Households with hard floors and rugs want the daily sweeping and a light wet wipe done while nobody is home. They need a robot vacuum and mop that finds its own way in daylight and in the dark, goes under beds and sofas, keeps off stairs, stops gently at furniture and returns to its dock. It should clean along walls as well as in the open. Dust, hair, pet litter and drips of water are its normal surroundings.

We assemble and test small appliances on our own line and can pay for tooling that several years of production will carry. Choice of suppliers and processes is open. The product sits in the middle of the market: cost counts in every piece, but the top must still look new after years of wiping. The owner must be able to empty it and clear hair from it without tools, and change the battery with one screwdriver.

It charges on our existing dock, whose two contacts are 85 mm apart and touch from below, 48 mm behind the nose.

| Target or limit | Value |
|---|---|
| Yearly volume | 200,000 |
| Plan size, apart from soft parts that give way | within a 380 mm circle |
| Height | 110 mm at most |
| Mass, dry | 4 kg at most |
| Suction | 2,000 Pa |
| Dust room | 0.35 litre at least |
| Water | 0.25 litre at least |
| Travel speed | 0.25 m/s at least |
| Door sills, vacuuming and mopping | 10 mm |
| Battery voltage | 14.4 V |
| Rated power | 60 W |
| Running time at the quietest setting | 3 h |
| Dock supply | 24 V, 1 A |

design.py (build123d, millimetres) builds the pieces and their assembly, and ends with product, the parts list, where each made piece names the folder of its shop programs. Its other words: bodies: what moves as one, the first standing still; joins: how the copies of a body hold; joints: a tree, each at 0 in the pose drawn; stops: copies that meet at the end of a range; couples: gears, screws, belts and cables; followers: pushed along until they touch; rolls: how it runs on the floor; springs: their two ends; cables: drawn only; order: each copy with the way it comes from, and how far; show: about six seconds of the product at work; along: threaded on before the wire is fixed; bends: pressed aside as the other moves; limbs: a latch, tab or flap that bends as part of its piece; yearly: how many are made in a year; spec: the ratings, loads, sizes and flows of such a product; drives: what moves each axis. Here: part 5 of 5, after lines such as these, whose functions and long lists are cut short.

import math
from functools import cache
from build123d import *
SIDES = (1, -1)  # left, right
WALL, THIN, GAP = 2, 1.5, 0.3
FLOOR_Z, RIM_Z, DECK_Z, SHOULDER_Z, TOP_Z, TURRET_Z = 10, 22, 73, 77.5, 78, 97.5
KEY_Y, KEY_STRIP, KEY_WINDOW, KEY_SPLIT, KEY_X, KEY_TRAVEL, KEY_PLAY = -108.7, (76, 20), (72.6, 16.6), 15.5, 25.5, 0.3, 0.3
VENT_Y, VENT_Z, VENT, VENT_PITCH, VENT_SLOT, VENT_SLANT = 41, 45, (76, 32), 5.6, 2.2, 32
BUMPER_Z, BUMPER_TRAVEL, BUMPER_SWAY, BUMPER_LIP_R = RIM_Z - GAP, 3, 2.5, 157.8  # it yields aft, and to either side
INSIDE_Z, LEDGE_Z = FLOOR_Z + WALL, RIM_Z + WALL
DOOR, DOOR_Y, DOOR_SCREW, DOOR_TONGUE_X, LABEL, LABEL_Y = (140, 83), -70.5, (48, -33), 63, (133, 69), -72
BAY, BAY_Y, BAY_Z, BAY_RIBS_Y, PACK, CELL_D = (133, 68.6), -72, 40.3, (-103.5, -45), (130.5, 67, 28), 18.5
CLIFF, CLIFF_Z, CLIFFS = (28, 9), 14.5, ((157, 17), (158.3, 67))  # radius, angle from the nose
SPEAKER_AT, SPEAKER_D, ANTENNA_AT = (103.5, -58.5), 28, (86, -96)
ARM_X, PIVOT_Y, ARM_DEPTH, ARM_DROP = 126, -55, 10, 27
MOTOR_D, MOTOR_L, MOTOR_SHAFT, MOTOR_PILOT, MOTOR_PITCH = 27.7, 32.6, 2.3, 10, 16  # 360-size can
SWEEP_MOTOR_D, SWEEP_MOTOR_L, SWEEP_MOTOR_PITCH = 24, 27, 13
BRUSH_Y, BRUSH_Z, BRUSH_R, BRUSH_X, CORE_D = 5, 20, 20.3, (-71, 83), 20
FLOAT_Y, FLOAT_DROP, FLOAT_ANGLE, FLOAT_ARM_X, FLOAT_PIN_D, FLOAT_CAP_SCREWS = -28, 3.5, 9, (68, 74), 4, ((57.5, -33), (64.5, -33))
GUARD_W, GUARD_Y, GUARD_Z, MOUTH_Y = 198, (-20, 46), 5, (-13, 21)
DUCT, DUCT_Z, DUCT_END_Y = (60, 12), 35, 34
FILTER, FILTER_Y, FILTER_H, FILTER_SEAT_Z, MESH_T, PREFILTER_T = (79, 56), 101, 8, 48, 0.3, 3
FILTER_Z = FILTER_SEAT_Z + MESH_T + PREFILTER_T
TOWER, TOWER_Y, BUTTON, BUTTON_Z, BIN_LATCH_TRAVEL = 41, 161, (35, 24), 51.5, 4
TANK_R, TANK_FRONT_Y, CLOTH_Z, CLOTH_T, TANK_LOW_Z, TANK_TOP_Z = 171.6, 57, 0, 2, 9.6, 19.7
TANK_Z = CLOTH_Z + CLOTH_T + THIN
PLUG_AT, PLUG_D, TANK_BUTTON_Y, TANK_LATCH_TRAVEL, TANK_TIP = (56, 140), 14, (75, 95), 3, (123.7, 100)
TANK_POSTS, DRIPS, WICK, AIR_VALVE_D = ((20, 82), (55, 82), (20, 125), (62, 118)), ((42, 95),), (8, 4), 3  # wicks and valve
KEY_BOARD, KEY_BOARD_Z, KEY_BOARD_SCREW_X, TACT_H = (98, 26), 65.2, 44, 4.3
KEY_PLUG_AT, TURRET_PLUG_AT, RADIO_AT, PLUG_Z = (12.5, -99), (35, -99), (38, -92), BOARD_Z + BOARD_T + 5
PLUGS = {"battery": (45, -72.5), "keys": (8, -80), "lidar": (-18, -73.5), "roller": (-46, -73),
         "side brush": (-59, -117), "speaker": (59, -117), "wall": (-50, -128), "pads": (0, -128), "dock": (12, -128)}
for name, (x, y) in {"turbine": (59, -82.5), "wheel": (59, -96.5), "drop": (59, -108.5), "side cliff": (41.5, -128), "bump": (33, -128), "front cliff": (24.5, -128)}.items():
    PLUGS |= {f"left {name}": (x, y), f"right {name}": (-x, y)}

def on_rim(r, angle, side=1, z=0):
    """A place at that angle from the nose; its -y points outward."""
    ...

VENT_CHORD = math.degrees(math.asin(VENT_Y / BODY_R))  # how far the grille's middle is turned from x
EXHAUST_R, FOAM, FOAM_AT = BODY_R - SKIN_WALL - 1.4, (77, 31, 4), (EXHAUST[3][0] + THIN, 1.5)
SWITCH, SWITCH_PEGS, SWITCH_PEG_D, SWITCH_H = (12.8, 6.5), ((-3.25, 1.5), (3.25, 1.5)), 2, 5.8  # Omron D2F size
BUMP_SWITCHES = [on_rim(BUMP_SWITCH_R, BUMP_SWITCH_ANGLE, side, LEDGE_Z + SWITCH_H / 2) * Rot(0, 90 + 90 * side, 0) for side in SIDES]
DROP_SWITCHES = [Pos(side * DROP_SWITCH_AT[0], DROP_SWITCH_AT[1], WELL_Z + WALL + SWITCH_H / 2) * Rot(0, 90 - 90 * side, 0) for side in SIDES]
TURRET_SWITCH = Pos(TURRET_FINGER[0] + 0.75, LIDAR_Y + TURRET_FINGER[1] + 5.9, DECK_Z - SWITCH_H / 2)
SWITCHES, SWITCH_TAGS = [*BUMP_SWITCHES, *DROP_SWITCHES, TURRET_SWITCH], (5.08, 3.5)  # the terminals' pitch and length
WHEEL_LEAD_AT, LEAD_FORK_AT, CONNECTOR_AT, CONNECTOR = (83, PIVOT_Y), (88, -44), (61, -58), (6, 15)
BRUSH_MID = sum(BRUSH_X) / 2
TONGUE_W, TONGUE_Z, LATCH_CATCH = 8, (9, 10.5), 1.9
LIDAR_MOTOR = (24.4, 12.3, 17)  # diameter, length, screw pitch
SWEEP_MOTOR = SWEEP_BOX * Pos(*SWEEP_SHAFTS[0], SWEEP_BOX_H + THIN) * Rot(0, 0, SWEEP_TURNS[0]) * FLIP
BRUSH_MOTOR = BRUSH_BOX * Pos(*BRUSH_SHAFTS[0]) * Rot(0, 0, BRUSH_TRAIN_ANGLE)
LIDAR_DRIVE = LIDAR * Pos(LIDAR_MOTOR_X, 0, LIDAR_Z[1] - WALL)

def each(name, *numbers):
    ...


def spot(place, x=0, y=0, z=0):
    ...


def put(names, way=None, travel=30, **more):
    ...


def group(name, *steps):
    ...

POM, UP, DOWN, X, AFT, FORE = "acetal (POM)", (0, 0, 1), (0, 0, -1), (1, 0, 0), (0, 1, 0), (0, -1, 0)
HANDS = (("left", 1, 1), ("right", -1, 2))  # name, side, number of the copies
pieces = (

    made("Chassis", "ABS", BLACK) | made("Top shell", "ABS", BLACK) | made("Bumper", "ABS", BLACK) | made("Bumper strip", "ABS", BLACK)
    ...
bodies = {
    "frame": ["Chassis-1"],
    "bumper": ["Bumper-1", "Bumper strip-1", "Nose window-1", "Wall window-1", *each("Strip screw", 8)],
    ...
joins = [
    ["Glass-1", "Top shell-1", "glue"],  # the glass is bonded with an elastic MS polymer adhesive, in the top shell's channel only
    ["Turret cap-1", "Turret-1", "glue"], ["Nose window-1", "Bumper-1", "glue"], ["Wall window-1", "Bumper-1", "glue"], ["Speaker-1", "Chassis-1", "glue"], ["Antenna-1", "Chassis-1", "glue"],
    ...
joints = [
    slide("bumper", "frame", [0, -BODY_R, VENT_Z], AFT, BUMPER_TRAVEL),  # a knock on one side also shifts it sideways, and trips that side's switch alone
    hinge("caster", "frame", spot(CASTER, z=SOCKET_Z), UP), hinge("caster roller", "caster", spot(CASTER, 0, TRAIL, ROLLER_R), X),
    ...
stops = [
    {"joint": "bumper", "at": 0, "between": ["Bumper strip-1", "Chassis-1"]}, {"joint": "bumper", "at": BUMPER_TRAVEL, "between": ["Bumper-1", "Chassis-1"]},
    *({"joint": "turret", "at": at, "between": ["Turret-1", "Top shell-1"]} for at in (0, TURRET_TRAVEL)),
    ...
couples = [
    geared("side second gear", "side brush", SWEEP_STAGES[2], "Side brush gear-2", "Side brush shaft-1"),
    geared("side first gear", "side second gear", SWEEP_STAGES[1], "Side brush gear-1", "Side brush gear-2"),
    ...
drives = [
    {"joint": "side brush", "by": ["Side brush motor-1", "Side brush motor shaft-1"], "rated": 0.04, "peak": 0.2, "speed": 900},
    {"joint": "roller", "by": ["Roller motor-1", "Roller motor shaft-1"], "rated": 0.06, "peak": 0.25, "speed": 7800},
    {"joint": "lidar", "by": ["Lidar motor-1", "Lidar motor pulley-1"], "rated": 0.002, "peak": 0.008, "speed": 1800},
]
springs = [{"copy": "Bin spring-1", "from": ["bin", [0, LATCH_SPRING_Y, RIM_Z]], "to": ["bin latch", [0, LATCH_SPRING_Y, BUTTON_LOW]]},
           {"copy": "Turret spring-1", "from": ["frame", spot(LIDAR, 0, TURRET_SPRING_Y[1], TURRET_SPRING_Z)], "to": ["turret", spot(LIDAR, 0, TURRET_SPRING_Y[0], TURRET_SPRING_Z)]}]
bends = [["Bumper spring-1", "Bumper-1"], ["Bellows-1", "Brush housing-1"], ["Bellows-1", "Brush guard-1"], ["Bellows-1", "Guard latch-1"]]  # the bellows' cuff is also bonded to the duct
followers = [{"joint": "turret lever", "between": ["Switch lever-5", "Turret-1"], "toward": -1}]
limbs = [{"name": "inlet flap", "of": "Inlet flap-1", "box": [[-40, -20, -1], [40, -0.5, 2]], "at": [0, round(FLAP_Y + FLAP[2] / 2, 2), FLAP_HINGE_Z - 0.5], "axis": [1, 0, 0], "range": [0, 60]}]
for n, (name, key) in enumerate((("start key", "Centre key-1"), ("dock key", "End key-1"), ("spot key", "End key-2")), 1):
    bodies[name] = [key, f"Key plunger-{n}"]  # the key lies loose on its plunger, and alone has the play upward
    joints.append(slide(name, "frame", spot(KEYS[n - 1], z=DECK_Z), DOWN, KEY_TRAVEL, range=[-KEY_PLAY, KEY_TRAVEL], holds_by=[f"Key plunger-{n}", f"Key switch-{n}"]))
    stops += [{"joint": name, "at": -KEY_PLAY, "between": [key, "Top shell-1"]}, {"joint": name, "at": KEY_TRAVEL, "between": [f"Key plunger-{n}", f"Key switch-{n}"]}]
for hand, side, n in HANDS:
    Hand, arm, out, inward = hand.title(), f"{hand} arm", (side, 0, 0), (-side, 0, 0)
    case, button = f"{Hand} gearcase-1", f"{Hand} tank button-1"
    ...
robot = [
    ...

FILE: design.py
    group("side motor", put("Side brush gear lid-1"), put(["Side brush motor-1", "Side brush motor shaft-1"], UP), put(each("Side motor screw", 2), DOWN), put("Side brush pinion-1", DOWN)),
    group("side drive", put("Side brush gearcase-1"), put(each("Side gear pin", 2), UP), put("Side brush shaft-1", UP), put("Side brush gear-2", UP), put("Side brush gear-1", UP), put("@side motor", UP)),
    put("@side drive", UP, 60), put(each("Side drive screw", 3), UP, 40),
    group("roller drive", put("Roller gearcase-1"), put("Idler pin-1", (-1, 0, 0)), put(["Bearing outer ring-1", "Bearing inner ring-1"], (-1, 0, 0)), put(["Roller motor-1", "Roller motor shaft-1"], X),
          put(each("Roller motor screw", 2), (-1, 0, 0)), put(["Drive dog-1", "Roller pinion-1"], (-1, 0, 0)), put("Roller idler-1", (-1, 0, 0)), put("Roller gear lid-1", (-1, 0, 0))),
    group("head", put("Brush housing-1"), put("@roller drive", (-1, 0, 0), 45), put(each("Roller drive screw", 2), (-1, 0, 0)), put("Bellows-1", AFT, 15)),
    put("@head", UP, 80), put(each("Pivot cap", 2), UP, 50), put(each("Pivot cap screw", 4), UP, 50),
    put("Main board-1", UP), put(each("Board screw", 4), UP),
    group("keys", put("Key board-1"), *(put([f"Key switch-{n}", f"Key plunger-{n}"], UP) for n in (1, 2, 3))),
    group("lidar", put(["Lidar base-1", "Lidar rotor-1"]), put(["Lidar motor-1", "Lidar motor pulley-1"], DOWN), put(each("Lidar motor screw", 2), UP), put("Lidar belt-1", in_place="wound")),  # the belt is stretched on
    group("top", put("Top shell-1"), put("Glass-1", UP), put("Left grille-1", (-1, 0, 0), 12), put("Right grille-1", X, 12), put("Centre key-1", DOWN), put(each("End key", 2), DOWN), put("@keys", DOWN), put(each("Key board screw", 2), DOWN),
          put(["Microswitch-5", "Switch lever-5"], DOWN), put("Turret spring-1", DOWN), put("Turret-1", DOWN, 45), put("Turret cap-1", UP), put("@lidar", DOWN, 55), put(each("Lidar screw", 4), DOWN)),
    put("@top", UP, 80), put(each("Shell screw", 8), DOWN, 60),
    group("bumper", put("Bumper-1"), put("Nose window-1", AFT, 15), put("Wall window-1", X, 15)),
    put("@bumper", UP, 70), put("Bumper strip-1", DOWN), put(each("Strip screw", 8), DOWN),
    group("side brush", put(each("Tuft", 3)), put("Side brush-1", in_place="poured")), put("Battery-1", DOWN, 45),
    put("Battery door-1", path=[[0, 1.7, -0.3], [0, 0, -25]], turn={"at": [0, DOOR_Y - DOOR[1] / 2, FLOOR_Z], "axis": [1, 0, 0], "angle": -12}), put(each("Door screw", 2), DOWN),
    put("@side brush", DOWN),
]
# What is put "poured" is moulded over the piece before it
order = [
    group("robot", *robot),
    group("filter frame", put("Filter frame-1"), put("Bin seal-1", in_place="poured"), put("Filter mesh-1", UP), put("Prefilter-1", UP), put("Filter-1", UP)),
    group("bin lid", put("Bin lid-1"), put("@filter frame", DOWN)),
    group("bin", put("Bin body-1"), put("Inlet flap-1", path=[[0, 6, 0], [0, 0, 40]]), put("Bin latch-1", DOWN, 55), put("Bin spring-1", DOWN), put("Latch cover-1", DOWN), put("Latch cover screw-1", DOWN),
          put("@bin lid", UP), put("Hinge pin-1", X, 15), put("Hinge pin-2", (-1, 0, 0), 15)),
    group("robot with bin", put("@bin"), put("@robot", FORE, 120, aside={"Bin latch-1": [0, 0, -BIN_LATCH_TRAVEL]})),
    group("tank base", put("Tank base-1"), put(each("Wick", 2), UP), put(each("Hook tape", 2), DOWN), put("Front hook tape-1", DOWN)), group("cloth", put("Mop cloth-1"), put("Cloth binding-1", UP)),
    group("tank", put("Tank top-1"), put(["Left tank button-1", "Right tank button-1"], DOWN), put(each("Tank spring", 2), DOWN), put("@tank base", DOWN), put("Tank plug-1", UP), put("Air valve-1", UP), put("@cloth", DOWN)),
    put("@tank"), put("@robot with bin", FORE, 125, aside={f"{hand.title()} tank button-1": [-side * TANK_LATCH_TRAVEL, 0, 0] for hand, side, _ in HANDS}),
    group("idle end", put("Idle plug-1"), put("Roller pin-1", X)),  # the plug is moulded round its pin
    group("roller", put("Roller tube-1"), put("Bristle row-1", (0, -0.82, -0.57)), put("Bristle row-2", (0, 0.82, 0.57)), put("Roller blade-1", in_place="poured"),
          put("Drive plug-1", (-1, 0, 0)), put("@idle end", X), put("Bearing cap-1", X)),
    group("guard", put("Brush guard-1"), put([*each("Guard wire", 2), *each("Guard latch", 2)], DOWN), put("Guard lip-1", DOWN)),
    put("@roller", path=[[5, 0, -1], [0, 0, -45]], turn={"at": [BRUSH_X[0], BRUSH_Y, BRUSH_Z - 4], "axis": [0, 1, 0], "angle": 11}),
    put("@guard", path=[[0, -1, -0.1], [0, 0, -30]], turn={"at": [0, GUARD_Y[0] + 1, TONGUE_Z[1]], "axis": [1, 0, 0], "angle": -4}),
]


def cable(d, colour, body, start, way, *points, end_way=DOWN):
    """A lead from start, on that body, through points on the frame."""
    spots = [Vector(point) for point in (start, *points)]
    ways = [Vector(way), *((b - a).normalized() + (c - b).normalized() for a, b, c in zip(spots, spots[1:], spots[2:])), Vector(end_way)]
    return {"d": d, "finish": f"{colour} plastic", "through": [[body if at is spots[0] else "frame", [round(v, 1) for v in at], [round(v, 2) for v in to.normalized()]] for at, to in zip(spots, ways)]}


def twin(d, body, starts, way, *points, apart, end_way=DOWN):
    """A red and a black lead, side by side from their two terminals."""
    return [cable(d, colour, body, start, way, *(Vector(point) + Vector(apart) * half for point in points), end_way=end_way) for colour, start, half in zip(("red", "black"), starts, (0.5, -0.5))]


def terminals(motor, d, length):
    return [spot(motor, -side * (d / 2 - 4), 0, -length - 1.3) for side in SIDES]


def beside(x, y, z, pitch):
    return [(x - side * pitch / 2, y, z) for side in SIDES]


def plug(name, dx=0):
    return PLUGS[name][0] + dx, PLUGS[name][1], PLUG_Z


def u_turn(a, b, way):
    """Points on a half circle from a to b that bulges that way."""
    a, b, way = Vector(a), Vector(b), Vector(way)
    bow = [(a + b) / 2 + (a - b) / 2 * math.cos(k * math.pi / 4) + way * ((a - b).length / 2 * math.sin(k * math.pi / 4)) for k in range(5)]
    return [tuple(point) for point in (a - way * 4, *bow, b - way * 4)]


def tags(switch):
    """A microswitch's common and normally open terminal."""
    return [spot(switch, x, SWITCH[1] / 2 + SWITCH_TAGS[1] - 0.5) for x in (-SWITCH_TAGS[0], 0)]


# The leads of the lidar and the keys lie in loops of 150, so that they are plugged in with the top shell held 80 up; the battery's loop of 80 lets it be plugged in outside its bay.
LIDAR_LOOP = u_turn((-32, -80, 69), (-32, -69, 66), (-1, 0, 0))
KEY_LOOP = [(11.5, -92, 68.3), (3, -85.5, 69), *u_turn((-47, -85, 69), (-47, -92.5, 61), (-1, 0, 0)), (-6, -91, 62), (4, -86, 63.5)]

# Rails: VBAT, 14.4 V, 4.5 A in use and 9.7 A with every drive at its peak, from the battery through a 12 A connector, two 10 A pins a pole, a 10 A fuse and a P-channel switch,
#   which the start key or the dock turns on and the controller holds on or lets go; +5V, 1.5 A from a TPS5430 on VBAT; +3V3, 0.5 A from an AMS1117 on +5V;
#   RUN_5V and RUN_3V3, switched from these, and off in standby and on the dock;
#   DOCK, 24 V 1 A from the two charging pads: an LT3652HV charges the pack to 16.56 V, ahead of the switch, and its timer ends the charge.
# Wheel motors (1.5 A peak): a DRV8871 each; their Hall encoders, on RUN_3V3, go to timer inputs in the same lead.
# Roller motor and side brush motor: a DRV8870 each, which limits them to 2.5 A and 0.5 A. Each shunt goes to an analogue input, the controller stops a brush that is at its limit for a second, and a PTC backs it up.
# Turbines (1.6 A each): drivers of their own on VBAT, with a speed output and a tacho input in each lead.
# Lidar: RUN_5V and a serial input; its motor (0.1 A) has a low-side MOSFET with its diode, on the same plug.
# Cliff and wall sensors: RUN_3V3 and analogue inputs. Dock receiver: RUN_3V3 and a timer input. Speaker: a PAM8302.
# Bumper switches, wheel-drop switches, the three keys and, through the key board, the turret's switch: inputs. Any of them, a cliff or the watchdog stops the drives.
cables = [
    *twin(1.6, "frame", [(PACK[0] / 2 - CELL_D / 2, -70, z) for z in (36, 34)], (0.6, -1, 0.3), (58.2, -80, 37.6), *u_turn((58, -98, 38), (64, -98, 29.4), FORE), (64, -82, 30.3), (61.5, -69, 34.5),
          (CONNECTOR_AT[0], CONNECTOR_AT[1] - CONNECTOR[1] / 2 + 2, 35), apart=(1.4, 0, 1.1), end_way=AFT),
    *twin(1.8, "frame", [(CONNECTOR_AT[0], CONNECTOR_AT[1] + way * 3, BAY_Z + 7) for way in SIDES], UP, (56, -58, 59), (50, -63, 67.5), (45.5, -71, 65), plug("battery"), apart=(-5, 0, 0)),
    *twin(1.5, "brush head", terminals(BRUSH_MOTOR, MOTOR_D, MOTOR_L), (0.1, -1, 0), (-39.3, -31, 55), (-47, -52, 60), (-47, -66, 63.5), plug("roller"), apart=(-2, 0, 0)),
    *twin(1.2, "frame", terminals(SWEEP_MOTOR, SWEEP_MOTOR_D, SWEEP_MOTOR_L), (1, -0.5, 0.1), (-68, -111, 67), plug("side brush"), apart=(-0.5, -2, 0)),
    *twin(0.8, "frame", terminals(LIDAR_DRIVE, *LIDAR_MOTOR[:2]), (-1, -1, 0), (37, -43, 46), (33, -61, 52), (34, -75, 62), (26, -82.5, 68.5), (12, -81.5, 70.8), *((x, y, z + 1.8) for x, y, z in LIDAR_LOOP), (-18.5, -71, 64.5), plug("lidar", 3),
          apart=(0.9, -0.9, 0)),
    cable(1.6, "white", "frame", (-10, -60, 56), (0, -3, 2), (-5, -66, 64), (6, -68, 69), *u_turn((24, -68, 69), (24, -80, 69), X), *LIDAR_LOOP, (-22, -71.5, 63), plug("lidar", -2)),
    *twin(0.8, "frame", tags(TURRET_SWITCH), DOWN, (23, 29, 65), (46, 24, 67), (66, 6, 69.5), (68, -48, 69.5), (52, -76, 70.5), (37, -89, 69.5), (*TURRET_PLUG_AT, KEY_BOARD_Z + 3), apart=(1, 0, 0.8), end_way=FORE),
    *twin(0.8, "frame", beside(KEY_PLUG_AT[0] - 2, KEY_PLUG_AT[1], KEY_BOARD_Z + 3, 1), AFT, *((x, y - 1, z + 1.2) for x, y, z in KEY_LOOP), plug("keys", 3), apart=(0, 0.7, 0.7)),
    cable(1.6, "white", "frame", (KEY_PLUG_AT[0] + 1, KEY_PLUG_AT[1], KEY_BOARD_Z + 3), AFT, *KEY_LOOP, plug("keys", -1.5)),
    *twin(1, "frame", beside(SPEAKER_AT[0], SPEAKER_AT[1] - 6, 62, 3), (-1, -2, 2), (92, -85, 66), (68, -113, 63.5), plug("speaker"), apart=(-0.6, -2, 0)),
    cable(1.6, "white", "frame", (0, -154, 53), AFT, (4, -144, 56), (9.5, -134, 61.5), plug("dock")),
    cable(1.6, "white", "frame", (-153.5, -44, 39.6), UP, (-151, -48, 50), (-145.5, -61, 54.5), (-137, -77, 54.5), (-118, -103, 56), (-90, -122, 59), (-60, -132, 63), plug("wall")),
    # The antenna's lead plugs into the radio module's own socket
    cable(1.1, "black", "frame", (ANTENNA_AT[0] - 8, ANTENNA_AT[1], INSIDE_Z + 0.4), UP, (73, -92, 46), (60, -89.5, 59.5), (*RADIO_AT, 53.5), end_way=(-3, 0, -1)),
]
for hand, side, _ in HANDS:
    way = lambda *points: [(side * x, y, z) for x, y, z in points]
    cables += [
        cable(2.4, "black", f"{hand} arm", *way((89.3, PIVOT_Y, 47), (-1, 0, 1), (83.5, -55.5, 56), (80, -66, 66.5), (65, -85, 67.5)), plug(f"{hand} wheel")),
        cable(2.4, "black", "frame", *way((102, 61.2, 30), (-0.3, -1, 0), (98.5, 44, 35), (99, 8, 52), (98, -30, 61), (*LEAD_FORK_AT, 61.5), (73, -57, 62), (63, -71, 64), (59.5, -79.5, 62)), plug(f"{hand} turbine")),
        *twin(0.9, "frame", tags(DROP_SWITCHES[side < 0]), *way(UP, (111, -37, 67), (100, -49, 68), (88, -68, 64), (70, -77, 60), (65.5, -96, 61.5)), plug(f"{hand} drop"), apart=(-1, -1.5, 0)),
        *twin(0.9, "frame", tags(BUMP_SWITCHES[side < 0]), *way(UP, (78, -129.5, 40), (70, -134, 53), (56, -137.5, 60), (40, -131, 62)), plug(f"{hand} bump"), apart=(-1.5, side, 0)),
        cable(1.6, "white", "frame", spot(on_rim(*CLIFFS[0], side, RIM_Z)), UP, spot(on_rim(*CLIFFS[0], side, 44)), *way((43, -142, 60), (31, -131.5, 65)), plug(f"{hand} front cliff")),
        cable(1.6, "white", "frame", spot(on_rim(*CLIFFS[1], side, RIM_Z)), UP, spot(on_rim(*CLIFFS[1], side, 36)), *way((139, -73, 48), (119, -100, 50), (92, -122, 53), (62, -135, 58), (47, -131, 62)), plug(f"{hand} side cliff")),
        cable(1.3, "red" if side > 0 else "black", "frame", *way((31.4, -125, 16), UP, (29, -128, 35), (16, -137, 44), (5, -139.5, 54), (2, -134, 61)), plug("pads", side)),
    ]

product = {
    "name": "Robot vacuum and mop", "yearly": 200000,
    "pieces": pieces, "bodies": bodies, "joins": joins, "joints": joints, "stops": stops, "couples": couples, "drives": drives, "springs": springs, "bends": bends, "followers": followers, "cables": cables, "order": order,
    "limbs": limbs,
    "rolls": {"along": FORE, "wheels": [["left wheel", "Tyre-1"], ["right wheel", "Tyre-2"], ["caster roller", "Caster roller-1"]]},
    "show": [{"move": {"start key": KEY_TRAVEL}, "seconds": 0.3}, {"move": {"start key": 0, "lidar": 180}, "seconds": 0.4},
             {"move": {"roll": 260, "side brush": 900, "roller": 1440, "lidar": 1440, "left turbine": 2880, "right turbine": 2880, "inlet flap": 45}, "seconds": 3, "steady": True},
             {"move": {"bumper": BUMPER_TRAVEL, "brush head": FLOAT_ANGLE / 2}, "seconds": 0.3},
             {"move": {"roll": 120, "bumper": 0, "brush head": 0, "caster": 180, "side brush": 1260, "roller": 2160, "lidar": 2160, "inlet flap": 0}, "seconds": 1.2},
             {"move": {"bin latch": BIN_LATCH_TRAVEL}, "seconds": 0.3}, {"move": {"bin": 70}, "seconds": 1}],
    "spec": {"size": [345, 345, TURRET_Z], "grams": 3500, "volts": 14.4, "watts": 60, "run_hours": 3,
             "flows": [{"of": "air", "bar": 0.02, "in": [BRUSH_MID, MOUTH_Y[1] - 3, GUARD_Z + 3], "out": [0, FILTER_Y, DUCT_Z], "open": {"inlet flap": 60}, "shut": {"inlet flap": 0}, "bore": 6},
                       *({"of": "air", "bar": 0.02, "in": [0, FILTER_Y, FILTER_Z + FILTER_H + 2], "out": spot(Rot(0, 0, side * VENT_CHORD), side * (FOAM_AT[0] - 2), 0, VENT_Z), "bore": 5} for side in SIDES),
                       {"of": "water", "bar": 0.002, "in": [*PLUG_AT, TANK_LOW_Z], "out": [DRIPS[0][0] + 3, DRIPS[0][1], TANK_Z - THIN + WICK[1] + 0.6], "bore": 1}]},
}
